**Background**

Small farms and spraying contractors work terraces, wet ground and plots that are too small for a tractor. They need a battery-powered spraying quadcopter that one person can unload, fill and fly. It will be sold through farm machinery dealers, who also do the repairs.

**Goals**

- Carry 10 litres of spray liquid (10 kg).
- Empty a full tank in 4 minutes or less at about 3 bar, over a strip 4 m wide.
- Hover for 8 minutes at full load on one charge.
- Give a total thrust of at least 1.5 times the take-off weight.
- Pack down without tools, propellers still fitted, to 1.4 × 1.4 m and 0.7 m high, for a pickup bed.
- Let the user clean the liquid filter while the tank is full.

**Constraints**

- Volume: 200 a year.
- Mass: at most 17 kg with batteries and an empty tank.
- Batteries: the packs that customers already own and charge. Each is 22.2 V, 16 Ah, 15C, 65 × 76 × 190 mm and 1.9 kg, with a four-pole data port and an anti-spark plug with 8 mm contacts.
- Tank outlet: G3/4 to ISO 228, so that common sprayer fittings fit.
- Landing: twice the take-off weight on one side of the landing gear, while drifting sideways.
- Handling: a 20 N push at the outermost point of the spraying gear.
- Environment: 0 to 40 °C, water-based crop chemicals, sun, and a rinse with a hose every day. The electronics must stay dry.
- Cost: at most 3,000 euros to build, bought parts included, so that a dealer can sell it for about 6,000.
- The maker is a farm equipment firm with a general machine shop, sheet metal, welding and an assembly hall. It buys from moulders of plastic and rubber, foundries, composite shops, electronics assemblers, heat treaters, platers, printing bureaus and the usual catalogue houses.

# The design

## What has to be lifted

At the mass limit the craft takes off at 17 + 10 = 27 kg, or 265 N. Each rotor then hovers at 66 N and must reach 99 N for the 1.5 reserve. I size for 110 N.

A 30-inch propeller sweeps 0.456 m². Ideal power at 110 N is 110^1.5 / √(2 × 1.2 × 0.456) = 1,100 W. A motor giving 4 N m at 3,800 rpm delivers 1,590 W, so the propeller has to be 69% efficient. That is reasonable, but still to be tested.

In hover the same sum gives 515 W a rotor. With 85% for motor and controller, the supply gives 4 × 515 / (0.69 × 0.85) = 3,500 W.

## Four choices that fix the layout

| Choice | Taken | Weighed against it | Why the other loses |
|---|---|---|---|
| Packing | Arms fold down | Fixed arms, propellers turned across them | About 1.41 m square, over the limit |
| | | Arms swing sideways | Pivots on one side are 274 mm apart and the arms 486 mm long, so they cross |
| Supply | Two packs in series, 44.4 V | One pack | 158 A: about 5 minutes |
| | | Two in parallel | Same energy, but twice the current in fuse, controllers and motor leads |
| Spraying gear | Boom on the rear legs | Nozzles under the motors | Four hoses would have to cross the arms' folding joints |
| Arm tubes | Aluminium | Carbon | Saves about 0.3 kg on the four arm tubes, 1% of take-off mass; the cost limit decides |

The rotor axes stand about 865 mm apart, which leaves 100 mm between neighbouring discs. The tank hangs between the legs, with one battery outside it on each side, so the heavy loads balance from left to right.

## An arm that thrust pushes shut

Full thrust acts 425 mm from the fold pivot: 110 × 0.425 = 47 N m. The pivot lies 11 mm below the tube's axis, so thrust presses the sleeve's collar against the fork's nose. With about 22 mm between pin and contact, each carries 2.1 kN. The 6 mm pin is in double shear at 38 MPa. Bending governs it, at 1,050 N × 7.2 mm / 21 mm³ = 360 MPa, which hardened 420 bears.

The lock therefore carries no thrust, only the arm's own weight and its jolt on landing. A spring pushes a bolt over two tails on the sleeve, and its 6° wedge takes up play. The spring gives 6.5 N at rest and 12 N drawn back. Faces and pin get waterproof PTFE grease, since a dry wedge would be hard to pull. The release force is to be tested.

The arm tube is 30 × 1.5 mm in 7075. At the sleeve's mouth the stress is 110 × 363 / 912 = 44 MPa, and the motor rises 1.8 mm. A 25 mm tube would hold too, but would give 3.2 mm.

Folded by 65°, the end caps hang more than 9 mm over the floor. The same bolt drops in under the tails and locks the arm there.

## Rotor drive

| | Needed | Given |
|---|---|---|
| Hover, 27 kg | 4 × 66/110 = 2.4 N m | 2.5 N m rated |
| Full thrust | 4 N m | 0.095 N m/A × 42 A = 4 N m peak |

Hover leaves 4%, full thrust nothing. If torque or winding heat in 40 °C air proves worse, the motor must grow.

The propeller sits directly on the motor. I buy the stator and magnet ring, and make base, bell and shaft. The bell's roof is closed against falling spray. Its 12 mm shaft runs in two 6901 bearings, and a clip under the lower one takes the thrust.

## Landing on one side

Twice the weight is 530 N on one skid. With friction of 0.6, each leg takes 160 N sideways at the floor, 360 mm below the knee: 58 N m. Where the cross tube enters its clamp, the upright load can raise this to 70. The 20 × 1.5 mm tube has a section modulus of 375 mm³. As welded, at about 100 MPa, it bears 37 N m and fails. Brought back to T6 after welding, at about 215 MPa, it bears 80. So each hoop of two legs and a cross tube is welded, heat treated, tested for hardness beside its welds and then anodised.

The skids are 7075. With 265 N upward and 160 N sideways on each foot, 94 mm beyond the tee, the stress is 250 MPa, which leaves 6061 almost no reserve. If one foot takes the whole load, it is 500 MPa, about the limit of 7075.

## Tank, pump and boom

The tank hangs by grooves on the two cross tubes. Its filler neck enters below the top of the tank, so a float vent lets the air out above it. A three-way valve under the G3/4 boss feeds the pump, drains the tank, or shuts it while the strainer is opened.

Four 0.8 L/min tips match the pump's 3.2 L/min. The boom is 1.69 m long over its soft end plugs, with nozzles 339 and 778 mm from the centre line. Each half is lifted 2.4 mm and swung on a thumb screw; a dowel drops into holes at 0, 60 and 90°. At 60° it lies beside the folded arm.

A level 20 N push at the tip puts 830 N on the dowel, 15 mm from the screw, and 91 MPa in the 14 × 1 mm tube. An upward push pries on the M5 thumb screw with 12.4 N m / 7.4 mm = 1.7 kN, which is to be tested.

## Dry electronics, quiet compass

Two 2.5 mm plates, 44 mm apart, make a box with the forks and four walls. Silicone shuts the seams, and a gasketed tray is the lid. The controllers' cooling pins reach through the lower plate into open air.

Three phase leads run inside each arm through 12 mm ports. Water can follow them in, so a 6 mm drain lies behind each port.

A single 79 A lead 104 mm below the compass would give 150 µT. With its return 7 mm beside it, about 10 µT remain, against the earth's 50. The leads part near the fuse, and the effect of that is to be tested.

## How the pieces are made

At 200 a year, machining and cut sheet need no costly tools. Only shapes that must be hollow or soft get moulds, and those are cheap ones.

| Pieces | Material | Process |
|---|---|---|
| Upper and lower plates | 7075-T6 | Laser cut, tapped in a jig |
| Tray, pump plate, battery holders and shelves, radar bracket | 5052-H32 | Laser cut, bent where needed |
| Motor plates, canopy brackets | 6061-T6 | Laser cut, brackets bent |
| Box walls | Phenolic laminate | Routed |
| Arm and boom tubes, skids | 7075-T6 | Sawn; arms and skids drilled |
| Arm sleeves, motor bells | 7075-T6 | Turned, milled |
| Boom brackets | 7075-T6 | Milled |
| Forks, cheeks, saddles, tees, clamps | 6061-T6 | Milled |
| Motor bases, knuckles, discs, spinner nuts, knobs, spacers, posts | 6061-T6 | Turned, some also milled |
| Legs, cross tubes | 6061-T6 | Mitred, welded, heat treated, tested for hardness |
| Rails, pump tube | 6061-T6 | Sawn |
| Pivot pins, latch bolts, motor shafts | Stainless 420 | Turned, bolts also milled; hardened, ground |
| Latch springs | Stainless 304 | Coiled |
| Tank | HDPE | Rotationally moulded |
| Canopy | ASA | Vacuum formed |
| End caps, feet | EPDM | Compression moulded |
| Gasket and pads | Foam | Cut from sheet |
| Power board | FR4 | Six-layer board, coated once its parts are on |

Propellers, controllers, pump, valve, nozzles, sensors and autopilot are bought. The packs are the customer's own.

## Building and servicing it

The hoops go into the tank's grooves and are clamped under the cheeks. Rails, boom brackets and pump slide up the legs until set screws find their holes; skids close the bottom. The box follows, then the arms from below. The plugs inside the box are joined through the hatch before the tray shuts it. Booms, canopy, propellers and packs come last. For service, canopy and tray give access to every board terminal.

## Against the brief

- **10 litres:** to be tested by filling.
- **Tank empty in 4 minutes:** to be tested; the ratings give 10 / 3.2 = 3.1 minutes. The pump has no flow to spare.
- **4 m strip:** to be tested. The middle nozzle gap is 678 mm and the outer ones 439 mm.
- **8 minutes' hover:** to be tested; 80% of 16 Ah at 79 A gives 9.7. Cold packs give less, so hover and thrust must be measured at 0 °C too.
- **Thrust 1.5 times weight:** to be tested; 440 / 265 = 1.66.
- **Packed size:** met, about 1.27 × 1.25 × 0.59 m against 1.4 × 1.4 × 0.7, once the propellers are turned across their arms and the booms to 60°. No step needs a tool, but the latches' release force by hand is to be tested.
- **Filter cleaned with a full tank:** met; the valve shuts the tank ahead of the strainer.
- **17 kg:** to be tested by weighing; estimates run from 14 to 16 kg.
- **Customers' packs, G3/4 outlet:** met; 65 mm packs in 70.4 mm holders, 8 mm contacts, four-pole data plugs, and a 26.44 × 1.814 mm thread.
- **Landing, 20 N push:** to be tested; the sections worked above hold as long as both feet of a skid share the landing. One foot alone puts at least 318 N × 0.36 m = 114 N m in its hoop, which bears 80. The buyer has yet to say whether that counts; if so, hoops and skids need stouter tubes.
- **Dry electronics, 40 °C:** to be tested. The drained lead ports are a weak spot, and so are the autopilot, satellite receiver, radio and camera, which stand outside the box with only the canopy over them, and the radar, rangefinder, flow meter and pump driver, which hang in the open. The power board is therefore coated, and those eight are bought in sealed cases with sealed plugs, which cost more; the autopilot's case has a membrane vent, or its barometer could not read the height. The packs' power plugs hang in the open too, unsealed in the model, and need seals before release.
- **Chemicals, sun:** not shown. Arm sleeves and boom brackets are bare 7075 in the model and must be anodised; hoses and plastics are to be tested.
- **3,000 euros:** not costed; every part must be priced before release. Aluminium in place of carbon, the formed canopy and the rotationally moulded tank serve it.

Three more weak spots can each bring the craft down or tip it over. Full thrust draws 168 A, which can blow a 150 A fuse in flight, so the main fuse is a 200 A one. That is more than the plugs' 180 A, so it guards against a short circuit but not against a small overload. Full thrust must therefore stay brief, and a test must show that the leads stay cool enough at that peak. The knees depend on a heat treatment that cannot be seen afterwards, so every hoop must pass a hardness test beside its welds before it is anodised. And with four rotors, one dead motor brings the craft down. The autopilot must therefore be set to keep it within 5 m of the ground and at 5 m/s or less, and to stop the other motors once it leans more than 60°; the model doesn't hold these settings yet. Over a 5 m drop between terraces it falls 10 m in 1.4 s, and flies on 7 m. How much farther the live rotors throw it before they stop is to be tested. Its fence must be set 30 m clear of people, the pilot too, and that test may widen it. The craft's release waits for both tests, of the leads and of the fall.

design.py (build123d, millimetres) builds the pieces and their assembly, and ends with product, the parts list, where each made piece names the folder of its shop programs. Its other words: bodies: what moves as one, the first standing still; joins: how the copies of a body hold; joints: a tree, each at 0 in the pose drawn; stops: copies that meet at the end of a range; springs: their two ends; cables: drawn only; order: each copy with the way it comes from, and how far; show: about six seconds of the product at work; carries: the load of its use; yearly: how many are made in a year; spec: the ratings, loads, sizes and flows of such a product; drives: what moves each axis; tools: tool points with their payload; balances: it walks, flies, swims or balances. Part 1 of 4:

FILE: design.py
"""Crop-spraying quadcopter, 10 litres. X points forward, Y to the left along the boom, Z up."""

import math
from functools import cache

from build123d import *


# Metric threads: pitch, tap drill and clearance hole
PITCH = {3: 0.5, 4: 0.7, 5: 0.8, 6: 1.0}
TAP_DRILL = {3: 2.5, 4: 3.3, 5: 4.2, 6: 5.0}
CLEAR = {3: 3.4, 4: 4.5, 5: 5.5, 6: 6.6}
RUN_OUT = 2.5  # a blind hole is drilled so much deeper than its thread
LEAD_IN = 0.5
GLUE_PLAY = 0.2  # of a tube in its socket, bonded or bolted
CLAMP_PLAY = 0.05
SLIT = 1.5
SPOT_FACE = (7, 1.2)  # diameter and depth of the seat of a cross bolt's head
RUBBER_GRIP = 0.03  # rubber that is pushed into a hole is squeezed by this part of its size
RUBBER_STRETCH = 0.05  # and rubber that is pushed onto a tube is stretched by this part

# Centre frame: two plates with the forks, spacers and walls between them make a closed box, with a tray for its lid
PLATE_T = 2.5
DECK_Z = 425  # top of the lower plate
FRAME_H = 44
LID_Z = DECK_Z + FRAME_H
PLATE_HALF, PLATE_FLAT, PLATE_CORNER_R = 128, 48, 4
EAR_R, EAR_HALF = 157, 21
DECK_SIDE, DECK_NOSE = 141, 138
WALL_AT, WALL_HALF, TAB_AT, TAB_W, TAB_PLAY = 100, 72.3, 40, 20, 0.15  # the walls reach from fork to fork
WALL_GRIP = 0.08  # the walls are so much higher than the spacers, and the plates clamp them
SPACER_D, SPACER_THREAD = 7, 9
SPACERS = [(a * u, b * v) for u, v in ((108, 22), (22, 108)) for a in (1, -1) for b in (1, -1)]
HATCH_HALF, HATCH_R = 86, 30  # the opening in the upper plate, over every plug and terminal
TRAY_T, TRAY_LAP, TRAY_SCREW_AT = 2, 12, 36
TRAY_RING = (3.2, 6, 2)  # these distance rings let the screws squeeze the tray's gasket by a third
TRAY_PORT = (9, -29, 62)  # diameter and place of the way up for the autopilot's loom
KEY_HOLE = 4.5  # in the upper plate, over each screw of the landing gear
SEAL_W, LEAD_SLOT, LOOM_SLOT = 10, 17, 44  # slots in the lower plate, for the seals of the packs' leads and of the small cables
SEAL_AT, SEAL_FLANGE, LEAD_SQUEEZE, LOOM_SQUEEZE, LOOM_Y = 58.5, 1.3, 0.4, 0.6, 6
LOOM = {"camera": (-17, 2.5), "meter": (-12.5, 2.5), "ranger": (-8, 2.5), "radar": (-3, 3), "right pack": (2.5, 3.5), "left pack": (8, 3.5),
        "pump": (15, 5)}  # each small cable's place along its seal, and its diameter

# Canopy. A facet is (heading, lean, a point on it): its normal's compass angle and its angle above the level
CANOPY_WALL, CANOPY_EDGE_R, HOOD_EDGE_R = 1.6, 6, 5
RIM_Z = DECK_Z
SKIRT_Y, SKIRT_LEAN = 146, 10
HULL = [(90, SKIRT_LEAN, (0, SKIRT_Y, RIM_Z)), (48, 9, (100, 103, RIM_Z)), (132, 9, (-100, 103, RIM_Z)),
        (0, 6, (138, 0, RIM_Z)), (174, 13, (-150, 0, RIM_Z)), (90, 70, (0, 133, 501)),
        (45, 58, (55, 133, 499)), (135, 60, (-55, 133, 494)), (0, 60, (128, 0, 499)), (180, 66, (-132, 0, 495))]
CABIN = [(180, 63, (-132, 0, 499)), (180, 70, (6, 0, 569)), (0, 68, (54, 0, 586)), (0, 43, (75, 0, 568)),
         (90, 29, (0, 85, 518)), (90, 56, (0, 60, 569)), (52, 30, (78, 85, 518)), (124, 50, (-43, 85, 518)),
         (180, 10, (-141, 0, RIM_Z)), (0, 4, (131, 0, RIM_Z)), (135, 5, (-92, 92, RIM_Z)), (45, 5, (92, 92, RIM_Z)),
         (90, 5, (0, 112, RIM_Z))]
NOSE = [(90, 5, (0, 60, RIM_Z)), (11, 8, (156, 0, RIM_Z)), (0, 48, (146, 0, 480)), (180, 0, (100, 0, 0))]
NOSE_RIB = [(90, 4, (0, 34, RIM_Z)), (270, 4, (0, 10, RIM_Z)), (0, 7, (161, 0, RIM_Z)), (0, 50, (155, 0, 470)),
            (180, 0, (128, 0, 0))]
ARM_HOOD = [(0, 4, (165, 0, RIM_Z)), (90, 6, (0, 30, RIM_Z)), (0, 70, (160, 0, 479)), (180, 0, (110, 0, 0))]
NOTCH_W, NOTCH_TOP = 42, LID_Z + 1.5
LENS_HOLE, LENS_Y, LENS_Z = 13, 22, 446
NOSE_VENT = (3, -48, 440)  # diameter and place
CANOPY_SCREW_X, CANOPY_SCREW_UP, CANOPY_HOLE, CANOPY_WASHER = 40, 20, 4.5, (3.2, 9, 0.8)
BRACKET_T, BRACKET_R, BRACKET_HALF, BRACKET_LEG, BRACKET_ROOT = 2, 6, 49, 28, 112.5
CLINCH_HOLE = 4.2

# Arms. A fork's origin is its pivot; an arm's lies on the tube's axis above the pivot
ARM_HEADINGS = (45, 135, 225, 315)
DIHEDRAL = 4.5
FOLD = 65  # the end caps then hang 9 mm over the floor
PIVOT_R, PIVOT_Z, PIVOT_D, AXIS_UP = 194, 438, 6, 11
FORK_W, FORK_GAP, FORK_BACK, FORK_STOP, FORK_GAP_R = 39, 27, -72, 10, 6.5
FORK_WEB, FORK_NOSE_TOP, FORK_NOSE_R = (-47, -36), 26, 11
BRIDGE_Z, BRIDGE_R = 19, 1.5  # underside and corners of the bridge across the fork's nose, which stops the folded arm
CHIN_RELIEF = 3  # degrees; the fork's chin stays clear of the folded arm's collar
FORK_SCREWS = [(x, y) for x in (-66, -42) for y in (-16.5, 16.5)]
FORK_THREAD = 9
FORK_POCKET = (11, 26, -54, 4)  # width, height, place and depth
HINGE_PORT_D, FORK_PORT_Z = 12, -3  # for the phase leads, in fork and sleeve
DRAIN_D, DRAIN_X = 6, -53  # in the lower plate behind each fork's port, for the water that runs in along the leads
# The latch bolt slides on a track that points at the pivot. Its wedge draws the spread arm tight
# Its flats and wedge, the track, the tails and the pivot pin are fitted with waterproof PTFE grease; it is not drawn
LATCH_SLOPE, LATCH_R, LATCH_TRAVEL = 32, 23.5, 7.5
LATCH_DRAW = 2  # the track runs on so far, for the wedge to take up play and wear
LATCH_D, LATCH_T, LATCH_PLAY, LATCH_SLOT_R = 10, 6, 0.1, 1.3
WEDGE_ANGLE, WEDGE_W = 6, 25
LATCH_BACK, LATCH_BACK_W, LATCH_L, LATCH_STUD = 4, 8, 39.6, 7.5
KNOB_D, KNOB_L = 8, 8
SPRING_D, SPRING_WIRE, SPRING_COILS, SPRING_FREE = 7, 0.7, 11, 29
SPRING_SEAT_R, SPRING_SEAT_D = 48, 7.5
SPRING_FITTED = SPRING_SEAT_R - LATCH_R - LATCH_BACK
PIN_PLAY, PIN_HEAD, PIN_CLIP, PIN_TAIL = 0.04, (10, 2), (5, 11, 0.7), 2.5
TONGUE_W, TONGUE_SLOT, TONGUE_TOP, TONGUE_BOTTOM = 23.4, 14, 6, -20.5
TAIL_R, TAIL_ROOT, TAIL_ROOT_R = 25.5, 12.5, 4.5  # each ear's tail is a sector about the pivot
COLLAR_D, COLLAR_END, SLEEVE_D, SLEEVE_END = 43, 15, 36, 62
ARM_D, ARM_WALL, ARM_START, ARM_END, ARM_BOLT_X = 30, 1.5, 16, 486, 44
END_CAP = (37, 12, 3)  # diameter, length, floor
MOTOR_X, MOTOR_CLAMP_AT = 425, 46
# Tube clamps: bore, width, height from the axis to the flat, thickness, screw spacing, corner radius
MOTOR_CLAMP = (ARM_D, 48, 19, 10, 39, 10)
MOTOR_PLATE_T, MOTOR_PLATE_SLOT = 3, (22, 3)
MOTOR_Z = MOTOR_CLAMP[2] + MOTOR_PLATE_T
LEAD_PORT_D, LEAD_PORT_R = 10, 32

# Motor, from the top of its plate
MOTOR_D, MOTOR_PCD = 88, 40
BASE_D, BASE_FLANGE, BASE_HUB_D, TOWER_D, TOWER_H, TOWER_BORE = 84, 3.5, 50, 34, 27, 21
BASE_VENTS = 8
BEARING = (12, 24, 6)  # 6901, with C3 clearance
BEARING_GRIP = 0.02  # the outer rings are pressed in with retaining compound, and stay fast in the hot tower
PRELOAD_WASHER = (12.2, 15.8, 1)  # as fitted, between the shaft's collar and the upper inner ring
BEARING_Z = (0, TOWER_H - BEARING[2])
STATOR_D, STATOR_Z, STATOR_H, STATOR_SLOTS, POLES, AIR_GAP = 80, 8, 18, 36, 42, 0.4
RING_BORE, RING_Z = 85, 5
BELL_Z, BELL_ROOF, BELL_TOP, BELL_SPIGOT, BELL_BORE, BELL_HUB_D = 30, 32, 35, 2.5, 81, 32
PROP_Z, PROP_PILOT, PROP_PCD = 38, 10, 23
SHAFT_COLLAR_D, SHAFT_PRESS, SHAFT_SEAT, SHAFT_PILOT = 15.5, 0.035, 11.98, 9.95  # the shaft slides into its bearings by hand
SHAFT_END, SHAFT_STEP, SHAFT_TOP, SHAFT_CLIP = -3.5, 49, 61, (9, 18.5, 1.1)
DISC_D, DISC_T = 31, 3
SPINNER_STEM, SPINNER_D, SPINNER_H, SPINNER_THREAD = 14, 23, 20, 13
SET_SCREW_Z = 6.5  # locks the spinner nut on the shaft, whichever way that turns

# Propeller, 30 x 10 inches: radius, leading edge ahead of and above the hub's middle, chord, twist, thickness
PROP_HUB = (26, 9, 22)  # width, height, half length less 4
BLADE = [(20, 12, 0, 24, 0, 8), (42, 13, 1, 25, 6, 7.6), (62, 16, 3, 36, 17, 7), (95, 21, 7, 62, 24, 6.2),
         (130, 23, 8, 72, 23, 5.6), (200, 24, 8, 65, 16, 4.6), (270, 23, 6, 51, 10, 3.4),
         (340, 20, 5, 35, 7, 2.2), (368, 16, 4, 25, 6, 1.6), (381, 7, 3, 12, 6, 1)]
PROP_ANGLES = (-2, -1, -3, -3)

# Landing gear
LEG_D, LEG_WALL, LEG_X, LEG_Y, HOOP_Z, LEG_FOOT_Z = 20, 1.5, 90, 172, 360, 23
CHEEK_Y, CHEEK_T, CHEEK_TOWER, CHEEK_FOOT, CHEEK_WEB = 118, 8, (56, 67), 13.5, 2.5
CHEEK_SCREWS, CHEEK_THREAD = (-43, -26, 26, 43), 10
CHEEK_POCKET = (50, 32, 28, 22)  # length, height and place
SADDLE_HALF, SADDLE_SCREW, SADDLE_SPLIT, SADDLE_H = 20, 15, 0.5, 13.5
SOCKET_Z, SOCKET, SOCKET_SCREW = 411, (31, 15), 20  # the battery's panel socket
SOCKET_FLANGE, SOCKET_DEPTH, SOCKET_MOUTH, PLUG_L = 3, 12, (27, 11.5), 22
ROD_D, ROD_WALL = 12, 1.5  # rails, pump tube and skids
UPPER_RAIL_Z, LOWER_RAIL_Z, PUMP_TUBE_Z = 288, 150, 168
TEE_D, TEE_H, TEE_LUG, TEE_SEAT, TEE_EAR, TEE_EAR_W, TEE_SCREW = 26, 16, 30, 12, 22, 12, 17.5
LOCATING_HOLE = 3.1  # in the leg, for the set screw that gives each tee and boom bracket its height and heading
SKID_Z, SKID_HALF = 12, 209
SKID_TEE = (40, 16, 35)  # length and height of its bar, top of its socket
SKID_TEE_BOLT = 24
FOOT_DEPTH, FOOT_END = 28, 6
RAIL_CLAMP = (ROD_D, 26, 9, 8, 19, 3)

# Tank
TANK_WALL, TANK_EDGE_R, NECK_ROOT_R = 3.2, 12, 2
TANK_TOP, SUMP_Z = 349, 182
TANK_BODY = [(90, 1, (0, 131, 300)), (0, 0, (146, 0, 0)), (46, 0, (84, 131, 0)), (131, 0, (-82, 131, 0)),
             (180, 0, (-206, 0, 0)), (0, 90, (0, 0, TANK_TOP)), (90, 45, (0, 106, TANK_TOP)),
             (90, -38, (0, 131, 268)), (0, -48, (146, 0, 252)), (180, -50, (-206, 0, 300)),
             (46, -40, (84, 131, 258)), (131, -40, (-82, 131, 286)), (0, -90, (0, 0, SUMP_Z))]
TANK_HEAD = (204, 226, 400)  # length, width, top
GROOVE_R = (HOOP_Z + LEG_D / 2 - TANK_TOP) / 2  # the hoops lie in these grooves
GROOVE_PLAY = 0.5  # each groove is so much deeper, since the tank's length strays
NECK_X, NECK_D, NECK_TOP, NECK_BORE = -174, 50, 394, 42
NECK_PITCH, NECK_THREAD, THREAD_RIB = 5, 8.5, (1.5, 2.4, 1.4)  # its thread starts so far down; the rib's height, root and crest
SCREEN_RIM, GASKET_T, GASKET_SQUEEZE = 1, 2, 0.3
OUTLET_HOLE, BOSS_D, BOSS_Z, BOSS_FLANGE, BOSS_BORE = 30, 38, 162, (52, 3), 22  # a thick boss, spin-welded under the sump
OUTLET_D, OUTLET_PITCH, OUTLET_DEPTH = 26.44, 1.814, 15  # G3/4 to ISO 228
VALVE_STUD, VALVE_PORT, VALVE_SPOUT, VALVE_BORE = 12, (30, -18), (-40, -40), 9  # reach and height of port and spout
VALVE_PLUG_D, VALVE_PLUG_Z, VALVE_STEM_D, VALVE_PLAY = 22, (-8, -27), 7, 0.05
VALVE_BOTTOM, VALVE_LEVER, VALVE_TURN = -30, (8, 30, 5), 90
STRAINER_L, SUCTION_D = 48, 12
BREATHER_D, BREATHER_BORE, BREATHER_HEAD = 12, 8, (20, 14)  # it lets the air out of the tank's head as fast as the neck is filled

# Batteries
PACK = (65, 76, 190)
PACK_Z, PAD_T, FOAM_T = 130, 5, 3  # the pads keep the pack off the screws' heads; other foam is thinner
PACK_LID, PACK_LEADS, DATA_PORT = 36, (21, 12.5, 24.5), (168, 62)  # its lid's height; where its leads leave; where its data socket lies
DATA_PLUG = (9, 14, 6, 6)  # diameter and length of its grip, and of its nose
HOLDER_T, HOLDER_R, HOLDER_PLAY, HOLDER_CLAMP_X, HOLDER_SIDE = 1.5, 1.5, 2.7, 21, 58
HOLDER_WINDOW, PAD = (32, 64), (50, 62)
SHELF_LEG, SHELF_ENDS, SHELF_SCREWS = 16, (3.5, 80), [(-9, z) for z in (13, 49)]  # the channel that the pack stands on
STRIP, STRIPS_AT = (7, 30), (12.5, 53.5)  # foam on the holder's sides, which the pack squeezes by 0.3 mm
STRAP_W, STRAP_T = 25, 1.5

# Pump, meter and sensors
PUMP_PLATE_T, PUMP_Y, PUMP_DROP = 2, -82, 30
PUMP_CLAMPS_Y = (-136, -22)
PUMP_SCREWS = [(x, y) for x in (-22, 22) for y in (-18, 18)]
PUMP_PLATE = (60, -146, 22)  # width and ends
RANGER_Y, RANGER_SCREW = 6, 14
METER_X, METER_PORT = 52, (18, 12, 26)  # its ports lie so far ahead of, outside and above or below its clamp
RADAR, RADAR_X, RADAR_Z, RADAR_SCREW = (35, 90, 54), 153, 306, 14
MAST_T, MAST_W, MAST_END, MAST_TAB_W = 3, 52, 284, 20  # the radar's bracket: a channel whose sides end in tabs under the deck
MAST_GUSSET, MAST_TAB = (8, 20, 69), (15, 40)  # below the deck: the web's top, the side's knee and its foot; behind the radar: the tab's ends
MAST_SCREWS = [(x, y) for x in (119, 132) for y in (-39, 39)]

# Boom: each half from its hinge, along its tube
BOOM_HINGE, BOOM_SWEEP, BOOM_FOLD = (-102, 224, 203), 3.5, 90
BOOM_D, BOOM_WALL, BOOM_START, BOOM_END = 14, 1, 25, 596
KNUCKLE_D, KNUCKLE_FLAT, KNUCKLE_NECK, KNUCKLE_END = 19, 6, 23, 55
WAVE_WASHER = (5.3, 10, 0.5)
# A dowel in the knuckle drops into a hole of the shelf: spread, beside the folded arm, and right back
DOWEL, DOWEL_R, DOWEL_SEAT, DOWEL_HOLE, BOOM_STATIONS = (4, 14), 15, 3.98, 4.1, (0, 60, BOOM_FOLD)
BOOM_LIFT = 2.4  # three turns of the thumb screw let the dowel clear the shelf
SHELF_R, SHELF_T, STOP_T, BOOM_BRACKET_Z, BOOM_PINCH_Z = 20, 8, 5, (-30, 14), (-21, 5)
BOOM_LOCATING_Z = -8
NOZZLES_AT = (115, 555)
NOZZLE_CLAMP = (BOOM_D, 28, 9.5, 16, 21, 2)
NOZZLE_VALVE, NOZZLE_SEAT = 56, 84  # below the boom's axis
HOSE_D, HOSE_BORE, HOSE_DROP, PORT_AT, PORT_DEPTH = 8, 5, 25, 28, 14

# Electronics
BOARD, BOARD_T, BOARD_CORNER_R, BOARD_HOLES, BOARD_POST = (104, 104), 2, 4, 46, 12
BATTERY_LEAD_X, PAIR_X, BATTERY_LEAD_D = 7.5, 3.5, 6  # half the spacing of a pack's two leads at their plug, and where they run as a pair
BATTERY_TERMINALS = [(-22, 0), (22, 0)]  # M6, plus and minus, on either side of the fuse
BLOCK_PINS, BLOCK_PITCH, BLOCK_HOLE = 5, 2.54, 1.5  # each is a block with so many rows of press-fit pins
ESC_TERMINALS = [(44, -33), (44, -20)]  # M4, plus and minus, on each edge of the board
LUG_Z = 10  # a lead lies so high over the board in its ring lug
FUSE_HOLDER, FUSE_EAR_T, FUSE_HOLES = (24, 72, 22), 3, [(-16.5, 24), (16.5, -24)]
ESC, ESC_AT, ESC_SCREW = (34, 84, 12), 82, 38
SINK, SINK_AT, SINK_PIN, SINK_DROP = (27, 22), 23, 2.4, 13  # each controller has two fields of cooling pins, in windows of the lower plate
PILOT, PILOT_X = (62, 42, 16), -14
GNSS, GNSS_X, GNSS_POST, GNSS_POST_Y, GNSS_EAR_T = (50, 13), 44, 78, 29, 3
RECEIVER_X, CAMERA_X = -66, 128
ESC_HEADER = (46, 33)  # each controller's signal socket on the board
HEADERS = {"camera": (43, -9), "meter": (43, 0), "ranger": (43, 10), "radar": (41, 21), "right pack": (31, 15), "left pack": (31, 27),
           "pump": (19, 27), "autopilot": (-42, 1)}


# ---------------------------------------------------------------- features

UP, DOWN = (0, 0, 1), (0, 0, -1)
ON_FLOOR = (Align.CENTER, Align.CENTER, Align.MIN)
HANGING = (Align.CENTER, Align.CENTER, Align.MAX)


def polar(r, degrees):
    return r * math.cos(math.radians(degrees)), r * math.sin(math.radians(degrees))


def circle_of(count, diameter, start=45):
    return [polar(diameter / 2, start + 360 * k / count) for k in range(count)]


def turned(point, degrees):
    c, s = polar(1, degrees)
    return point[0] * c - point[1] * s, point[0] * s + point[1] * c


def rod(d, at, way, length, mode=Mode.ADD):
    """A cylinder from a point along a direction."""
    with Locations(Plane(at, z_dir=way)):
        Cylinder(d / 2, length, align=ON_FLOOR, mode=mode)


def hole(d, at, way, depth):
    rod(d, at, way, depth, Mode.SUBTRACT)


def tapped(size, at, way, depth):
    """A blind thread with the drilled hole beyond it."""
    hole(size, at, way, depth)
    hole(TAP_DRILL[size], at, way, depth + RUN_OUT)


def lead_in(d, at, way, size=LEAD_IN):
    """The chamfer at a bore's mouth."""
    with Locations(Plane(at, z_dir=way)):
        Cone(d / 2 + size, d / 2, size, align=ON_FLOOR, mode=Mode.SUBTRACT)


def barb(d, z, length):
    """A lip that is pushed down through a hole of this diameter, and catches under it at this height."""
    with Locations((0, 0, z)):
        Cone(d / 2, d / 2 + 0.7, length, align=HANGING)


def block(xs, ys, zs, mode=Mode.ADD):
    with Locations((sum(xs) / 2, sum(ys) / 2, sum(zs) / 2)):
        Box(abs(xs[1] - xs[0]), abs(ys[1] - ys[0]), abs(zs[1] - zs[0]), mode=mode)


def half_section(points, plane=Plane.XZ):
    """The outline (radius, height) of a turned piece, to be revolved."""
    with BuildSketch(plane) as outline:
        Polygon(*points, align=None)
    return outline.sketch


def near(sketch, *points):
    """The corners of a sketch that lie nearest to these points."""
    return [sketch.vertices().sort_by_distance((*p, 0))[0] for p in points]


def pipe(d, wall, start, end, way=UP):
    with BuildPart() as piece:
        rod(d, Vector(way) * start, way, end - start)
        hole(d - 2 * wall, Vector(way) * start, way, end - start)
    return piece.part


def bent_angle(t, r, flange, leg, angle):
    """The section of a bent strip in YZ: its outer faces meet at the origin, the flange lies toward -Y."""
    setback, (c, s) = t * math.tan(math.radians(angle / 2)), polar(1, angle)
    with BuildSketch(Plane.YZ) as section:
        Polygon((-flange, 0), (0, 0), (leg * c, leg * s), (leg * c - t * s, leg * s + t * c), (-setback, t), (-flange, t), align=None)
        fillet(near(section, (-setback, t)), r)
        fillet(near(section, (0, 0)), r + t)
    return section.sketch


def both(half):
    return -half, half


def facet(heading, lean, point, inset=0.0):
    level, rise = polar(1, lean)
    normal = Vector(*polar(level, heading), rise)
    return Plane(Vector(point) - normal * inset, z_dir=normal)


def faceted(facets, edge_r, wall=0.0, floor=RIM_Z - 30, mirrored=True):
    """A block cut facet by facet, on both sides of the XZ plane, with its edges rounded; with a wall, the room in it."""
    if mirrored:
        facets = facets + [(-h, lean, (x, -y, z)) for h, lean, (x, y, z) in facets if h % 180]
    with BuildPart() as body:
        block(both(300), both(300), (floor + wall, floor + 400))
        for f in facets:
            split(bisect_by=facet(*f, inset=wall), keep=Keep.BOTTOM)
        fillet(body.edges(), edge_r - wall)
    return body.part


# ---------------------------------------------------------------- canopy


@cache
def canopy_form(wall=0.0):
    """The canopy as a solid, running on below its rim; with a wall, its inside."""
    hull = faceted(HULL, CANOPY_EDGE_R, wall)
    cabin = faceted(CABIN, CANOPY_EDGE_R, wall, floor=RIM_Z + 30)
    nose = faceted(NOSE, CANOPY_EDGE_R, wall)
    rib = faceted(NOSE_RIB, CANOPY_EDGE_R, wall, mirrored=False)
    hood = faceted(ARM_HOOD, HOOD_EDGE_R, wall).rotate(Axis.Z, ARM_HEADINGS[0])
    left_hoods = [hood, hood.mirror(Plane.YZ)]
    with BuildPart() as form:
        add([hull, cabin, nose, rib, rib.mirror(Plane.XZ)])
        add(left_hoods + [h.mirror(Plane.XZ) for h in left_hoods])
    return form.part


def canopy_screw_seats(inset=0.0):
    """Planes on the skirt at its four screws; their normals point outward."""
    lean_in, up = (CANOPY_SCREW_UP * v for v in reversed(polar(1, SKIRT_LEAN)))
    return [facet(90 * side, SKIRT_LEAN, (x, side * (SKIRT_Y - lean_in), RIM_Z + up), inset)
            for side in (1, -1) for x in both(CANOPY_SCREW_X)]


def make_canopy():
    outside, inside = canopy_form(), canopy_form(CANOPY_WALL)
    with BuildPart() as canopy:
        add(outside)
        add(inside, mode=Mode.SUBTRACT)
        split(bisect_by=Plane.XY.offset(RIM_Z), keep=Keep.TOP)
        with BuildSketch(Plane.XY.offset(NOTCH_TOP)):
            with PolarLocations(EAR_R + 10, 4, ARM_HEADINGS[0]):
                Rectangle(30, NOTCH_W)
        extrude(amount=RIM_Z - NOTCH_TOP, mode=Mode.SUBTRACT)
        for seat in canopy_screw_seats(-1):
            hole(CANOPY_HOLE, seat.origin, -seat.z_dir, 5)
        hole(LENS_HOLE, (170, LENS_Y, LENS_Z), (-1, 0, 0), 25)
        hole(NOSE_VENT[0], (170, *NOSE_VENT[1:]), (-1, 0, 0), 32)
    return canopy.part


# ---------------------------------------------------------------- tank


def thread_rib(root_r, outward, z):
    """One right-handed turn of the neck's thread, from the X axis at this height."""
    height, root, crest = THREAD_RIB
    sunk, tip = root_r - outward * height / 2, root_r + outward * height
    wide = root + (root - crest) / 2
    with BuildPart() as rib:
        with BuildLine() as path:
            Helix(NECK_PITCH, NECK_PITCH, root_r, center=(0, 0, z))
        with BuildSketch(Plane.XZ):
            Polygon((sunk, z - wide / 2), (tip, z - crest / 2), (tip, z + crest / 2), (sunk, z + wide / 2), align=None)
        sweep(path=path.line, is_frenet=True)
    return rib.part


@cache
def tank_form(wall=0.0):
    """The tank as a closed solid; with a wall, the room in it."""
    body = faceted(TANK_BODY, TANK_EDGE_R, wall, floor=SUMP_Z - 30)
    length, width, top = TANK_HEAD
    with BuildPart() as head:
        with BuildSketch(Plane.XZ) as side:
            with Locations((0, (top + TANK_TOP - 40) / 2)):
                RectangleRounded(length - 2 * wall, top - TANK_TOP + 40 - 2 * wall, TANK_EDGE_R - wall)
            with Locations(*[(x, TANK_TOP + GROOVE_R) for x in both(LEG_X - GROOVE_PLAY + 20)]):
                SlotCenterToCenter(40, 2 * (GROOVE_R + wall), mode=Mode.SUBTRACT)
            lips = [v for v in side.vertices() if abs(v.Y - TANK_TOP - 2 * GROOVE_R - wall) < 0.1 and abs(v.X) > LEG_X + 1]
            fillet(lips, 8 - wall)
        extrude(amount=width / 2 - wall, both=True)
        fillet(head.faces().filter_by(Plane.XZ).edges(), 6 - wall)
    thread = [] if wall else [Pos(NECK_X, 0, NECK_TOP) * Rot(0, 0, 180) * thread_rib(NECK_D / 2, 1, -NECK_THREAD)]
    with BuildPart() as form:
        add([body, head.part])
        rod(NECK_D - 2 * wall, (NECK_X, 0, NECK_TOP - wall), DOWN, NECK_TOP - TANK_TOP + 8)
        fillet([e for e in form.edges(Select.NEW) if NECK_TOP - e.center().Z > 2 * TANK_WALL], NECK_ROOT_R + wall)
        for turn in thread:
            add(turn)
    return form.part


def make_tank():
    outside, inside = tank_form(), tank_form(TANK_WALL)
    with BuildPart() as tank:
        add(outside)
        add(inside, mode=Mode.SUBTRACT)
        hole(NECK_BORE, (NECK_X, 0, NECK_TOP), DOWN, 5)
        hole(OUTLET_HOLE, (0, 0, SUMP_Z), UP, 5)
        hole(BREATHER_D, (0, 0, TANK_HEAD[2]), DOWN, 5)
    return tank.part


# ---------------------------------------------------------------- propellers


def blade_section(radius, ahead, above, chord, twist, thick):
    """A cambered aerofoil across the blade that points to +Y and moves to -X."""
    def point(along, side):
        half = thick * (1.48 * math.sqrt(along) - 0.63 * along - 1.76 * along ** 2 + 1.42 * along ** 3 - 0.51 * along ** 4)
        camber = min(twist, 8) / 50 * chord * along * (1 - along)
        x, z = turned((along * chord, camber + side * (half + 0.2 * along)), -twist)
        return x - ahead, radius, z + above
    stations = (1, 0.75, 0.5, 0.25, 0.08)
    points = [point(s, 1) for s in stations] + [point(0, 0)] + [point(s, -1) for s in reversed(stations)]
    return Face(Wire([Edge.make_spline(points, parameters=list(range(len(points)))), Edge.make_line(points[-1], points[0])]))


@cache
def make_propeller_ccw():
    width, height, half = PROP_HUB
    with BuildPart() as blade:
        loft([blade_section(*row) for row in BLADE])
    with BuildPart() as propeller:
        with BuildSketch():
            RectangleRounded(width, 2 * half + 8, 7)
        extrude(amount=height)
        add([blade.part.rotate(Axis.Z, a).translate((0, 0, height / 2)) for a in (0, 180)])
        hole(PROP_PILOT, (0, 0, 0), UP, height)
        for x, y in circle_of(4, PROP_PCD):
            hole(CLEAR[3], (x, y, 0), UP, height)
    return propeller.part


def make_propeller_cw():
    with BuildPart() as propeller:
        add(make_propeller_ccw().mirror(Plane.YZ))
    return propeller.part


# ---------------------------------------------------------------- centre frame
# Walls, forks and controllers are bedded in silicone, which shuts every seam, tab slot and window of the box; it is not drawn

FORK_HOLES = [turned((PIVOT_R + x, y), heading) for heading in ARM_HEADINGS for x, y in FORK_SCREWS]
DRAIN_HOLES = [polar(PIVOT_R + DRAIN_X, heading) for heading in ARM_HEADINGS]
CHEEK_HOLES = [(x, y) for y in both(CHEEK_Y) for x in CHEEK_SCREWS]
BOARD_CORNERS = [(x, y) for x in both(BOARD_HOLES) for y in both(BOARD_HOLES)]
POST_HOLES = BOARD_CORNERS + FUSE_HOLES
SIDES = (0, 90, 180, 270)
ESC_HOLES = [turned((ESC_AT, y), side) for side in SIDES for y in both(ESC_SCREW)]
TRAY_HOLES = [turned((HATCH_HALF + TRAY_LAP / 2, y), side) for side in SIDES for y in both(TRAY_SCREW_AT)]
GNSS_HOLES = [(GNSS_X, y) for y in both(GNSS_POST_Y)]


def plate_sketch(nose, side):
    """An octagon with an ear for each arm, and slots for the tabs of the walls."""
    half = [(nose, PLATE_FLAT), (PLATE_FLAT, side), (-PLATE_FLAT, side), (-PLATE_HALF, PLATE_FLAT)]
    with BuildSketch() as plate:
        Polygon(*half, *[(x, -y) for x, y in reversed(half)], align=None)
        for heading in ARM_HEADINGS[:2]:
            Rectangle(2 * EAR_R, 2 * EAR_HALF, rotation=heading)
        fillet(plate.vertices(), PLATE_CORNER_R)
        with PolarLocations(WALL_AT + PLATE_T / 2, 4), Locations(*[(0, y) for y in both(TAB_AT)]):
            SlotCenterToCenter(TAB_W + 2 * TAB_PLAY, PLATE_T + 2 * TAB_PLAY, rotation=90, mode=Mode.SUBTRACT)
        with Locations(*FORK_HOLES, *SPACERS):
            Circle(CLEAR[3] / 2, mode=Mode.SUBTRACT)
    return plate.sketch


def make_lower_plate():
    outline = plate_sketch(DECK_NOSE, DECK_SIDE)
    with BuildPart() as plate:
        with BuildSketch():
            add(outline)
            with Locations(*POST_HOLES, *MAST_SCREWS):
                Circle(CLEAR[3] / 2, mode=Mode.SUBTRACT)
            with Locations(*CHEEK_HOLES):
                Circle(CLEAR[4] / 2, mode=Mode.SUBTRACT)
            with Locations(*ESC_HOLES):
                Circle(3 / 2, mode=Mode.SUBTRACT)
            with Locations(*DRAIN_HOLES):
                Circle(DRAIN_D / 2, mode=Mode.SUBTRACT)
            with Locations((SEAL_AT, LOOM_Y)):
                SlotOverall(LOOM_SLOT, SEAL_W, rotation=90, mode=Mode.SUBTRACT)
            with Locations(*[(0, y) for y in both(SEAL_AT)]):
                SlotOverall(LEAD_SLOT, SEAL_W, mode=Mode.SUBTRACT)
            with PolarLocations(ESC_AT, 4), Locations(*[(0, y) for y in both(SINK_AT)]):
                RectangleRounded(*SINK, 3, mode=Mode.SUBTRACT)
        extrude(amount=PLATE_T)
    return plate.part


def make_upper_plate():
    outline = plate_sketch(PLATE_HALF, PLATE_HALF)
    with BuildPart() as plate:
        with BuildSketch():
            add(outline)
            RectangleRounded(2 * HATCH_HALF, 2 * HATCH_HALF, HATCH_R, mode=Mode.SUBTRACT)
            with Locations(*TRAY_HOLES):
                Circle(3 / 2, mode=Mode.SUBTRACT)
            with Locations(*CHEEK_HOLES):
                Circle(KEY_HOLE / 2, mode=Mode.SUBTRACT)
        extrude(amount=PLATE_T)
    return plate.part


TRAY_OUTLINE = (2 * (HATCH_HALF + TRAY_LAP), 2 * (HATCH_HALF + TRAY_LAP), HATCH_R + TRAY_LAP)


def make_avionics_tray():
    with BuildPart() as tray:
        with BuildSketch():
            RectangleRounded(*TRAY_OUTLINE)
            with Locations(*TRAY_HOLES, *GNSS_HOLES):
                Circle(CLEAR[3] / 2, mode=Mode.SUBTRACT)
            with Locations(TRAY_PORT[1:]):
                Circle(TRAY_PORT[0] / 2, mode=Mode.SUBTRACT)
        extrude(amount=TRAY_T)
    return tray.part


def make_tray_gasket():
    """Closed-cell foam, stuck under the tray's rim."""
    with BuildPart() as gasket:
        with BuildSketch():
            RectangleRounded(*TRAY_OUTLINE)
            RectangleRounded(2 * HATCH_HALF, 2 * HATCH_HALF, HATCH_R, mode=Mode.SUBTRACT)
            with Locations(*TRAY_HOLES):
                Circle(TRAY_RING[1] / 2, mode=Mode.SUBTRACT)
        extrude(amount=FOAM_T)
    return gasket.part


def make_side_wall():
    with BuildPart() as wall:
        with BuildSketch():
            Rectangle(2 * WALL_HALF, FRAME_H + WALL_GRIP)
            with Locations(*[(x, 0) for x in both(TAB_AT)]):
                Rectangle(TAB_W, FRAME_H + 2 * PLATE_T)
            # reliefs at the roots of the tabs let the plates lie flat
            with Locations(*[(x + u, y) for x in both(TAB_AT) for u in both(TAB_W / 2 + 1.5) for y in both(FRAME_H / 2)]):
                Circle(1.5, mode=Mode.SUBTRACT)
        extrude(amount=PLATE_T)
    return wall.part


def pillar(length):
    with BuildPart() as spacer:
        rod(SPACER_D, (0, 0, 0), UP, length)
        chamfer(spacer.edges().filter_by(GeomType.CIRCLE), 0.3)
        tapped(3, (0, 0, 0), UP, SPACER_THREAD)
        tapped(3, (0, 0, length), DOWN, SPACER_THREAD)
    return spacer.part


def make_spacer():
    return pillar(FRAME_H)


def make_receiver_post():
    return pillar(GNSS_POST)


BRACKET_Y = SKIRT_Y - CANOPY_WALL / math.cos(math.radians(SKIRT_LEAN))
BRACKET_NUT_UP = CANOPY_SCREW_UP - CANOPY_WALL * math.tan(math.radians(SKIRT_LEAN))


def make_canopy_bracket():
    """Its leg leans like the canopy's skirt"""
    section = bent_angle(BRACKET_T, BRACKET_R, BRACKET_Y - BRACKET_ROOT, BRACKET_LEG, 90 + SKIRT_LEAN)
    with BuildPart() as bracket:
        extrude(section, BRACKET_HALF, both=True)
        for x in CHEEK_SCREWS:
            hole(CLEAR[4], (x, CHEEK_Y - BRACKET_Y, 0), UP, BRACKET_T)
        for x in both(CANOPY_SCREW_X):
            hole(CLINCH_HOLE, (x, *polar(BRACKET_NUT_UP, 90 + SKIRT_LEAN)), (0, *polar(1, 180 + SKIRT_LEAN)), BRACKET_T)
    return bracket.part


MAST_Z = DECK_Z - PLATE_T
MAST_FLAT = MAST_W / 2 - 2 * MAST_T  # half the web's width between its bends


def make_radar_bracket():
    """Its web lies in XY and hangs from y = 0; its sides stand out along +Z."""
    (top, knee, foot), (front, back) = MAST_GUSSET, MAST_TAB
    side = bent_angle(MAST_T, MAST_T, MAST_W / 2, front, 90)
    tab = bent_angle(MAST_T, MAST_T, MAST_TAB_W + MAST_T, top, 90)
    with BuildPart() as bracket:
        extrude(Pos(MAST_W / 2, -top) * Rot(0, 0, -90) * side, foot - top, dir=(0, -1, 0))
        block((0, MAST_FLAT), (-foot, MAST_END - MAST_Z), (0, MAST_T))
        with BuildSketch(Plane.YZ.offset(MAST_W / 2)):
            Polygon((-foot, front), (-top, front), (-top, back), (-knee, back), align=None)
        extrude(amount=-MAST_T)
        extrude(Plane((MAST_W / 2 - MAST_T, 0, front), x_dir=(0, 0, 1), z_dir=(0, -1, 0)) * tab, back - front, dir=UP)
        mirror(about=Plane.YZ)
        for x, y in MAST_SCREWS:
            hole(CLINCH_HOLE, (y, 0, RADAR_X - x), (0, -1, 0), MAST_T)
        for z in both(RADAR_SCREW):
            hole(CLEAR[3], (0, RADAR_Z + z - MAST_Z, 0), UP, MAST_T)
    return bracket.part


# ---------------------------------------------------------------- arm hinge

FORK_BOTTOM, FORK_TOP = DECK_Z - PIVOT_Z, LID_Z - PIVOT_Z
TRACK_MIDDLE, TRACK_L = LATCH_R + (LATCH_TRAVEL - LATCH_DRAW) / 2, LATCH_D + LATCH_TRAVEL + LATCH_DRAW


def on_track(r, above=0.0, arm=0.0):
    """A point (x, z) so far up the latch's track and above its middle, from the pivot; seen from an arm that rises by this angle."""
    return turned((-r, above), -LATCH_SLOPE - arm)


def under_wedge(r):
    """How far above the track's middle the wedge of a bolt that is home lies, at this distance from the pivot."""
    return (LATCH_R + LATCH_BACK - r) * math.tan(math.radians(WEDGE_ANGLE)) - LATCH_T / 2


TRACK = Plane((0, 0, 0), x_dir=(on_track(1)[0], 0, on_track(1)[1]), z_dir=(0, 1, 0))
BRIDGE_X = on_track(TAIL_R, under_wedge(TAIL_R), FOLD)[0]  # where the tips of the tails stand when the arm is folded


def make_hinge_fork():
    """The sleeve's collar bears on the upright face of the nose when spread, and its tails on the back of the bridge when folded."""
    def on_stop(angle, z):
        c, s = polar(1, angle)
        return (FORK_STOP - z * s) / c, z
    swing = FOLD + CHIN_RELIEF
    point = polar(FORK_STOP / math.cos(math.radians(swing / 2)), DIHEDRAL - swing / 2)
    brow, chin = on_stop(DIHEDRAL, FORK_NOSE_TOP), on_stop(DIHEDRAL - swing, FORK_BOTTOM)
    neck = (FORK_WEB[1] + 7, FORK_NOSE_TOP)
    with BuildPart() as fork:
        with BuildSketch(Plane.XZ) as side:
            Polygon((FORK_BACK, FORK_BOTTOM), chin, point, brow, neck, (FORK_WEB[1], FORK_TOP), (FORK_BACK, FORK_TOP), align=None)
            fillet(near(side, point), FORK_NOSE_R)
            fillet(near(side, brow), 4)
            fillet(near(side, neck), 8)
            with Locations(on_track(TRACK_MIDDLE)):
                RectangleRounded(TRACK_L, LATCH_T + LATCH_PLAY, LATCH_SLOT_R, rotation=-LATCH_SLOPE, mode=Mode.SUBTRACT)
            Circle(PIVOT_D / 2, mode=Mode.SUBTRACT)
        extrude(amount=FORK_W / 2, both=True)
        with BuildSketch(Plane.XY.offset(FORK_BOTTOM)):
            with Locations((FORK_WEB[0] - 30, 0)):
                RectangleRounded(60, FORK_GAP, FORK_GAP_R)
        extrude(amount=FRAME_H, mode=Mode.SUBTRACT)
        with BuildSketch(Plane.XY.offset(FORK_BOTTOM)) as window:
            with Locations((FORK_WEB[1], 0)):
                Rectangle(BRIDGE_X - FORK_WEB[1], FORK_GAP, align=(Align.MIN, Align.CENTER))
            fillet(window.vertices().group_by(Axis.X)[0], FORK_GAP_R)
            fillet(window.vertices().group_by(Axis.X)[-1], BRIDGE_R)
        extrude(amount=FRAME_H, mode=Mode.SUBTRACT)
        block((BRIDGE_X - BRIDGE_R, 2 * FORK_STOP), both(FORK_GAP / 2), (FORK_BOTTOM, BRIDGE_Z), Mode.SUBTRACT)
        for side_y in (1, -1):
            lead_in(PIVOT_D, (0, side_y * FORK_W / 2, 0), (0, -side_y, 0))
            with BuildSketch(Plane.XZ.offset(side_y * FORK_W / 2)):
                with Locations((FORK_POCKET[2], (FORK_BOTTOM + FORK_TOP) / 2)):
                    RectangleRounded(*FORK_POCKET[:2], 3.5)
            extrude(amount=-side_y * FORK_POCKET[3], mode=Mode.SUBTRACT)
        hole(SPRING_SEAT_D, (0, 0, 0), TRACK.x_dir, SPRING_SEAT_R)
        hole(HINGE_PORT_D, (FORK_WEB[0] - 5, 0, FORK_PORT_Z), (1, 0, 0), 20)
        for x, y in FORK_SCREWS:
            tapped(3, (x, y, FORK_TOP), DOWN, FORK_THREAD)
            tapped(3, (x, y, FORK_BOTTOM), UP, FORK_THREAD)
    return fork.part


def ear_outline():
    """About the pivot. The bolt wedges over the tail of the spread arm, and drops in under that of the folded one."""
    upper = [on_track(r, under_wedge(r), DIHEDRAL) for r in (TAIL_ROOT, 2 * TAIL_R)]
    lower = [on_track(r, LATCH_T / 2 + LATCH_PLAY, DIHEDRAL - FOLD) for r in (2 * TAIL_R, TAIL_ROOT)]
    top, bottom = AXIS_UP + TONGUE_TOP, AXIS_UP + TONGUE_BOTTOM
    with BuildSketch(Plane.XZ.shift_origin((0, 0, -AXIS_UP))) as ear:
        Polygon((FORK_STOP, top), (0, top), *upper, *lower, (0, bottom), (FORK_STOP, bottom), align=None)
        fillet(near(ear, upper[0], lower[1]), TAIL_ROOT_R)
        Circle(TAIL_R, mode=Mode.INTERSECT)
    return ear.sketch


def make_arm_sleeve():
    ear = ear_outline()
    with BuildPart() as sleeve:
        rod(COLLAR_D, (FORK_STOP, 0, 0), (1, 0, 0), COLLAR_END - FORK_STOP)
        rod(SLEEVE_D, (COLLAR_END, 0, 0), (1, 0, 0), SLEEVE_END - COLLAR_END)
        rims = sleeve.edges().filter_by(GeomType.CIRCLE).group_by(Axis.X)
        chamfer([rims[-1][0], rims[-2].sort_by(SortBy.RADIUS)[-1]], 1)
        # two ears carry the pin, and the leads pass between them
        for side in (1, -1):
            extrude(Pos(0, side * TONGUE_SLOT / 2) * ear, (TONGUE_W - TONGUE_SLOT) / 2, dir=(0, side, 0))
        hole(ARM_D + GLUE_PLAY, (ARM_START, 0, 0), (1, 0, 0), SLEEVE_END)
        lead_in(ARM_D + GLUE_PLAY, (SLEEVE_END, 0, 0), (-1, 0, 0))
        hole(HINGE_PORT_D, (FORK_STOP, 0, 0), (1, 0, 0), ARM_START)
        hole(PIVOT_D, (0, -TONGUE_W / 2, -AXIS_UP), (0, 1, 0), TONGUE_W)
        hole(CLEAR[3], (ARM_BOLT_X, 0, SLEEVE_D / 2), DOWN, SLEEVE_D)
        hole(SPOT_FACE[0], (ARM_BOLT_X, 0, SLEEVE_D / 2), DOWN, SPOT_FACE[1])
    return sleeve.part


PIN_R = (PIVOT_D - PIN_PLAY) / 2
PIN_GROOVE = (FORK_W + 0.1, FORK_W + 0.15 + PIN_CLIP[2])
PIN_L = FORK_W + PIN_TAIL + 1


def make_pivot_pin():
    head_r, (z0, z1) = PIN_HEAD[0] / 2, PIN_GROOVE
    outline = half_section([(0, -PIN_HEAD[1]), (head_r - 0.4, -PIN_HEAD[1]), (head_r, 0.4 - PIN_HEAD[1]), (head_r, 0), (PIN_R, 0),
                            (PIN_R, z0), (PIN_CLIP[0] / 2, z0), (PIN_CLIP[0] / 2, z1), (PIN_R, z1),
                            (PIN_R, PIN_L - LEAD_IN), (PIN_R - LEAD_IN, PIN_L), (0, PIN_L)])
    with BuildPart() as pin:
        revolve(outline, Axis.Z)
    return pin.part


STUD_RELIEF = (3, 1.6)


def make_latch_bolt():
    """Lies along Z, with the pivot toward -X."""
    shoulder, end, (neck_d, neck_l) = LATCH_L / 2, LATCH_L / 2 + LATCH_STUD, STUD_RELIEF
    half = [(LATCH_D / 2, shoulder - 0.3), (LATCH_D / 2 - 0.3, shoulder), (neck_d / 2, shoulder), (neck_d / 2, shoulder + neck_l),
            (2, shoulder + neck_l), (2, end - LEAD_IN), (2 - LEAD_IN, end), (0, end)]
    outline = half_section([(r, -z) for r, z in reversed(half)] + half)
    with BuildPart() as bolt:
        revolve(outline, Axis.Z)
        block(both(LATCH_D), both(LATCH_T / 2), both(end), Mode.INTERSECT)
        block((LATCH_BACK, LATCH_D), both(LATCH_D), both(LATCH_BACK_W / 2), Mode.SUBTRACT)  # the spring's seat
        with BuildSketch():
            Polygon(*[(x, under_wedge(LATCH_R + x)) for x in (LATCH_BACK, -LATCH_D)], (-LATCH_D, -LATCH_T / 2), align=None)
        extrude(amount=WEDGE_W / 2, both=True, mode=Mode.SUBTRACT)
    return bolt.part


def make_latch_knob():
    with BuildPart() as knob:
        rod(KNOB_D, (0, 0, 0), UP, KNOB_L)
        chamfer(knob.edges().sort_by(Axis.Z)[-1], LEAD_IN)
        hole(4, (0, 0, 0), UP, KNOB_L)
    return knob.part


def make_latch_spring():
    return pipe(SPRING_D, SPRING_WIRE, 0, SPRING_FITTED)


# ---------------------------------------------------------------- arm and motor mount


def make_arm_tube():
    tube = pipe(ARM_D, ARM_WALL, ARM_START, ARM_END, (1, 0, 0))
    with BuildPart() as arm:
        add(tube)
        hole(CLEAR[3], (ARM_BOLT_X, 0, ARM_D / 2), DOWN, ARM_D)
        hole(LEAD_PORT_D, (MOTOR_X - LEAD_PORT_R, 0, 0), UP, ARM_D)
    return arm.part


def make_end_cap():
    d, length, floor = END_CAP
    with BuildPart() as cap:
        rod(d, (0, 0, floor), DOWN, length)
        fillet(cap.edges().sort_by(Axis.Z)[-1], 3)
        hole(ARM_D * (1 - RUBBER_STRETCH), (0, 0, 0), DOWN, length)
    return cap.part


def tube_clamp(bore, width, flat, thick, spacing, corner_r, threaded=True):
    """A slit block on a tube along Z, with its flat toward +Y. One of the two screws through it draws the slit shut."""
    with BuildPart() as clamp:
        with BuildSketch() as outline:
            Rectangle(width, 2 * flat)
            fillet(outline.vertices().group_by(Axis.Y)[0], corner_r)
            Circle((bore + CLAMP_PLAY) / 2, mode=Mode.SUBTRACT)
        extrude(amount=thick / 2, both=True)
        for side in (1, -1):
            lead_in(bore + CLAMP_PLAY, (0, 0, side * thick / 2), (0, 0, -side))
        block((0, width), both(SLIT / 2), both(thick), Mode.SUBTRACT)
        for x in both(spacing / 2):
            hole(CLEAR[3], (x, flat, 0), (0, -1, 0), flat if threaded else 2 * flat)
            hole(3, (x, flat, 0), (0, -1, 0), 2 * flat)
    return clamp.part


def make_motor_clamp():
    return tube_clamp(*MOTOR_CLAMP)


def make_rail_clamp():
    return tube_clamp(*RAIL_CLAMP)


def make_nozzle_clamp():
    return tube_clamp(*NOZZLE_CLAMP, threaded=False)


MOUNT_HOLES = [(x, y) for x in both(MOTOR_CLAMP_AT) for y in both(MOTOR_CLAMP[4] / 2)]


def make_motor_plate():
    with BuildPart() as plate:
        with BuildSketch():
            RectangleRounded(2 * MOTOR_CLAMP_AT + MOTOR_CLAMP[3] + 1, MOTOR_CLAMP[1] + 1, 2)
            Circle(SHAFT_CLIP[1] / 2 + 2, mode=Mode.SUBTRACT)
            with Locations(*circle_of(4, MOTOR_PCD)):
                Circle(CLEAR[4] / 2, mode=Mode.SUBTRACT)
            with Locations(*MOUNT_HOLES):
                Circle(CLEAR[3] / 2, mode=Mode.SUBTRACT)
            with Locations(*[(x, 0) for x in both(LEAD_PORT_R)]):
                Circle(LEAD_PORT_D / 2, mode=Mode.SUBTRACT)
            with Locations(*[(x, 0) for x in both(MOTOR_CLAMP_AT)]):
                SlotOverall(*MOTOR_PLATE_SLOT, rotation=90, mode=Mode.SUBTRACT)
        extrude(amount=MOTOR_PLATE_T)
    return plate.part


# ---------------------------------------------------------------- motor

BASE_OUTSIDE = [(TOWER_D / 2 - LEAD_IN, TOWER_H), (TOWER_D / 2, TOWER_H - LEAD_IN), (TOWER_D / 2, STATOR_Z), (BASE_HUB_D / 2, STATOR_Z),
                (BASE_HUB_D / 2, BASE_FLANGE), (BASE_D / 2, BASE_FLANGE), (BASE_D / 2, 2), (BASE_D / 2 - 2, 0)]
SEAT_R = (BEARING[1] - BEARING_GRIP) / 2

BASE_INSIDE = [(SEAT_R + LEAD_IN, 0), (SEAT_R, LEAD_IN), (SEAT_R, BEARING[2]), (TOWER_BORE / 2, BEARING[2]),
               (TOWER_BORE / 2, BEARING_Z[1]), (SEAT_R, BEARING_Z[1]), (SEAT_R, TOWER_H - LEAD_IN), (SEAT_R + LEAD_IN, TOWER_H)]
VENT_HOLES = circle_of(BASE_VENTS, 2 * LEAD_PORT_R, 0)


def make_motor_base():
    outline = half_section(BASE_OUTSIDE + BASE_INSIDE)
    with BuildPart() as base:
        revolve(outline, Axis.Z)
        for x, y in circle_of(4, MOTOR_PCD):
            hole(4, (x, y, 0), UP, STATOR_Z)
        for x, y in VENT_HOLES:
            hole(LEAD_PORT_D, (x, y, 0), UP, BASE_FLANGE)
    return base.part


SPIGOT_R = RING_BORE / 2 - 0.02
BELL_TOPSIDE = [(BELL_HUB_D / 2 - LEAD_IN, PROP_Z), (BELL_HUB_D / 2, PROP_Z - LEAD_IN), (BELL_HUB_D / 2, BELL_TOP),
                (MOTOR_D / 2 - 2, BELL_TOP), (MOTOR_D / 2, BELL_TOP - 2)]
BELL_RIM = [(MOTOR_D / 2, BELL_Z + LEAD_IN), (MOTOR_D / 2 - LEAD_IN, BELL_Z), (SPIGOT_R, BELL_Z),
            (SPIGOT_R, BELL_Z - BELL_SPIGOT + LEAD_IN), (SPIGOT_R - LEAD_IN, BELL_Z - BELL_SPIGOT)]
BELL_INSIDE = [(BELL_BORE / 2, BELL_Z - BELL_SPIGOT), (BELL_BORE / 2, BELL_ROOF), (PROP_PILOT / 2 + LEAD_IN, BELL_ROOF),
               (PROP_PILOT / 2, BELL_ROOF + LEAD_IN), (PROP_PILOT / 2, PROP_Z)]


def make_motor_bell():
    outline = half_section(BELL_TOPSIDE + BELL_RIM + BELL_INSIDE)
    with BuildPart() as bell:
        revolve(outline, Axis.Z)
        for x, y in circle_of(4, PROP_PCD):
            hole(3, (x, y, BELL_ROOF), UP, PROP_Z - BELL_ROOF)
    return bell.part


SHAFT_RELIEF = (4.6, 2)
SHAFT_GROOVE = (-0.05 - SHAFT_CLIP[2], 0)
SHAFT_UPPER = [(3 - 0.7, SHAFT_TOP), (3, SHAFT_TOP - 0.7), (3, SHAFT_STEP), (SHAFT_PILOT / 2 - LEAD_IN, SHAFT_STEP),
               (SHAFT_PILOT / 2, SHAFT_STEP - LEAD_IN), (SHAFT_PILOT / 2, PROP_Z), ((PROP_PILOT + SHAFT_PRESS) / 2, PROP_Z - LEAD_IN),
               ((PROP_PILOT + SHAFT_PRESS) / 2, BELL_ROOF), (SHAFT_COLLAR_D / 2, BELL_ROOF)]
SHAFT_COLLAR_Z = TOWER_H + PRELOAD_WASHER[2]
SHAFT_LOWER = [(SHAFT_COLLAR_D / 2, SHAFT_COLLAR_Z), (SHAFT_SEAT / 2, SHAFT_COLLAR_Z), (SHAFT_SEAT / 2, SHAFT_END + LEAD_IN),
               (SHAFT_SEAT / 2 - LEAD_IN, SHAFT_END)]


def make_motor_shaft():
    outline = half_section([(0, SHAFT_TOP), *SHAFT_UPPER, *SHAFT_LOWER, (0, SHAFT_END)])
    grooves = [pipe(20, 10 - SHAFT_CLIP[0] / 2, *SHAFT_GROOVE), pipe(20, 10 - SHAFT_RELIEF[0] / 2, SHAFT_STEP, SHAFT_STEP + SHAFT_RELIEF[1])]
    with BuildPart() as shaft:
        revolve(outline, Axis.Z)
        add(grooves, mode=Mode.SUBTRACT)
    return shaft.part


def make_clamp_disc():
    with BuildPart() as disc:
        rod(DISC_D, (0, 0, 0), UP, DISC_T)
        chamfer(disc.edges().sort_by(Axis.Z)[-1], LEAD_IN)
        hole(PROP_PILOT, (0, 0, 0), UP, DISC_T)
        for x, y in circle_of(4, PROP_PCD):
            hole(CLEAR[3], (x, y, 0), UP, DISC_T)
    return disc.part


SPINNER_UNDER = [(SPINNER_STEM / 2 - LEAD_IN, 0), (SPINNER_STEM / 2, LEAD_IN), (SPINNER_STEM / 2, 10), (SPINNER_D / 2, 13)]
SPINNER_CROWN = [(SPINNER_D / 2, SPINNER_H - 2.5), (SPINNER_D / 2 - 4, SPINNER_H)]


def make_spinner_nut():
    outline = half_section([(0, 0), *SPINNER_UNDER, *SPINNER_CROWN, (0, SPINNER_H)])
    with BuildPart() as nut:
        revolve(outline, Axis.Z)
        tapped(6, (0, 0, 0), UP, SPINNER_THREAD)
        hole(3, (0, 0, SET_SCREW_Z), (1, 0, 0), SPINNER_STEM / 2)
    return nut.part


def make_stator():
    """Wound lamination stack of a frameless motor, with a coil on each tooth."""
    with BuildPart() as stator:
        with BuildSketch(Plane.XY.offset(STATOR_Z)):
            Circle(27)
            with PolarLocations(33, STATOR_SLOTS):
                Rectangle(13, 2.6)
            with PolarLocations(STATOR_D / 2 - 0.7, STATOR_SLOTS):
                Rectangle(1.2, 5.4)
            Circle(TOWER_D / 2 + 0.02, mode=Mode.SUBTRACT)
        extrude(amount=STATOR_H)
        with Locations((0, 0, STATOR_Z + STATOR_H / 2)), PolarLocations(33, STATOR_SLOTS):
            Box(10, 4.4, STATOR_H + 5)
    return stator.part


def make_magnet_ring():
    ring = pipe(MOTOR_D, (MOTOR_D - RING_BORE) / 2, RING_Z, BELL_Z)
    with BuildPart() as rotor:
        add(ring)
        with Locations((0, 0, STATOR_Z + STATOR_H / 2)), PolarLocations(STATOR_D / 2 + AIR_GAP + 1.2, POLES):
            Box(2.4, 5, STATOR_H)
    return rotor.part


def make_bearing_inner():
    return pipe(15.8, 1.9, 0, BEARING[2])


def make_bearing_outer():
    ring, seals = pipe(BEARING[1], 1.9, 0, BEARING[2]), pipe(21, 2.55, 0.3, BEARING[2] - 0.3)
    with BuildPart() as outer:
        add([ring, seals])
    return outer.part


# ---------------------------------------------------------------- landing gear

CHEEK_TOP = MAST_Z - HOOP_Z
SADDLE_HOLES = [x + u for x in both(LEG_X) for u in both(SADDLE_SCREW)]


def make_gear_cheek():
    """Lies in XY with the hoops' axes on y = 0; its pockets face +Z, toward the tank."""
    end = LEG_X + SADDLE_HALF
    half = [(end, SADDLE_SPLIT), (end, CHEEK_FOOT), (CHEEK_TOWER[1], CHEEK_FOOT), (CHEEK_TOWER[0], CHEEK_TOP)]
    with BuildPart() as cheek:
        with BuildSketch() as outline:
            Polygon(*half, *[(-x, y) for x, y in reversed(half)], align=None)
            fillet(near(outline, *[(x, CHEEK_FOOT) for x in both(CHEEK_TOWER[1])]), 5.5)
            with Locations(*[(x, 0) for x in both(LEG_X)]):
                Circle(LEG_D / 2, mode=Mode.SUBTRACT)
            with Locations((0, SOCKET_Z - HOOP_Z)):
                RectangleRounded(*SOCKET, 2.5, mode=Mode.SUBTRACT)
        extrude(amount=CHEEK_T)
        with BuildSketch(Plane.XY.offset(CHEEK_WEB)):
            with Locations(*[(x, CHEEK_POCKET[3]) for x in both(CHEEK_POCKET[2])]):
                RectangleRounded(*CHEEK_POCKET[:2], 6)
        extrude(amount=CHEEK_T, mode=Mode.SUBTRACT)
        for x in CHEEK_SCREWS:
            tapped(4, (x, CHEEK_TOP, CHEEK_T / 2), (0, -1, 0), CHEEK_THREAD)
        for x in SADDLE_HOLES:
            hole(CLEAR[3], (x, 0, CHEEK_T / 2), (0, 1, 0), CHEEK_FOOT)
        for x in both(SOCKET_SCREW):
            hole(3, (x, SOCKET_Z - HOOP_Z, 0), UP, CHEEK_T)
    return cheek.part
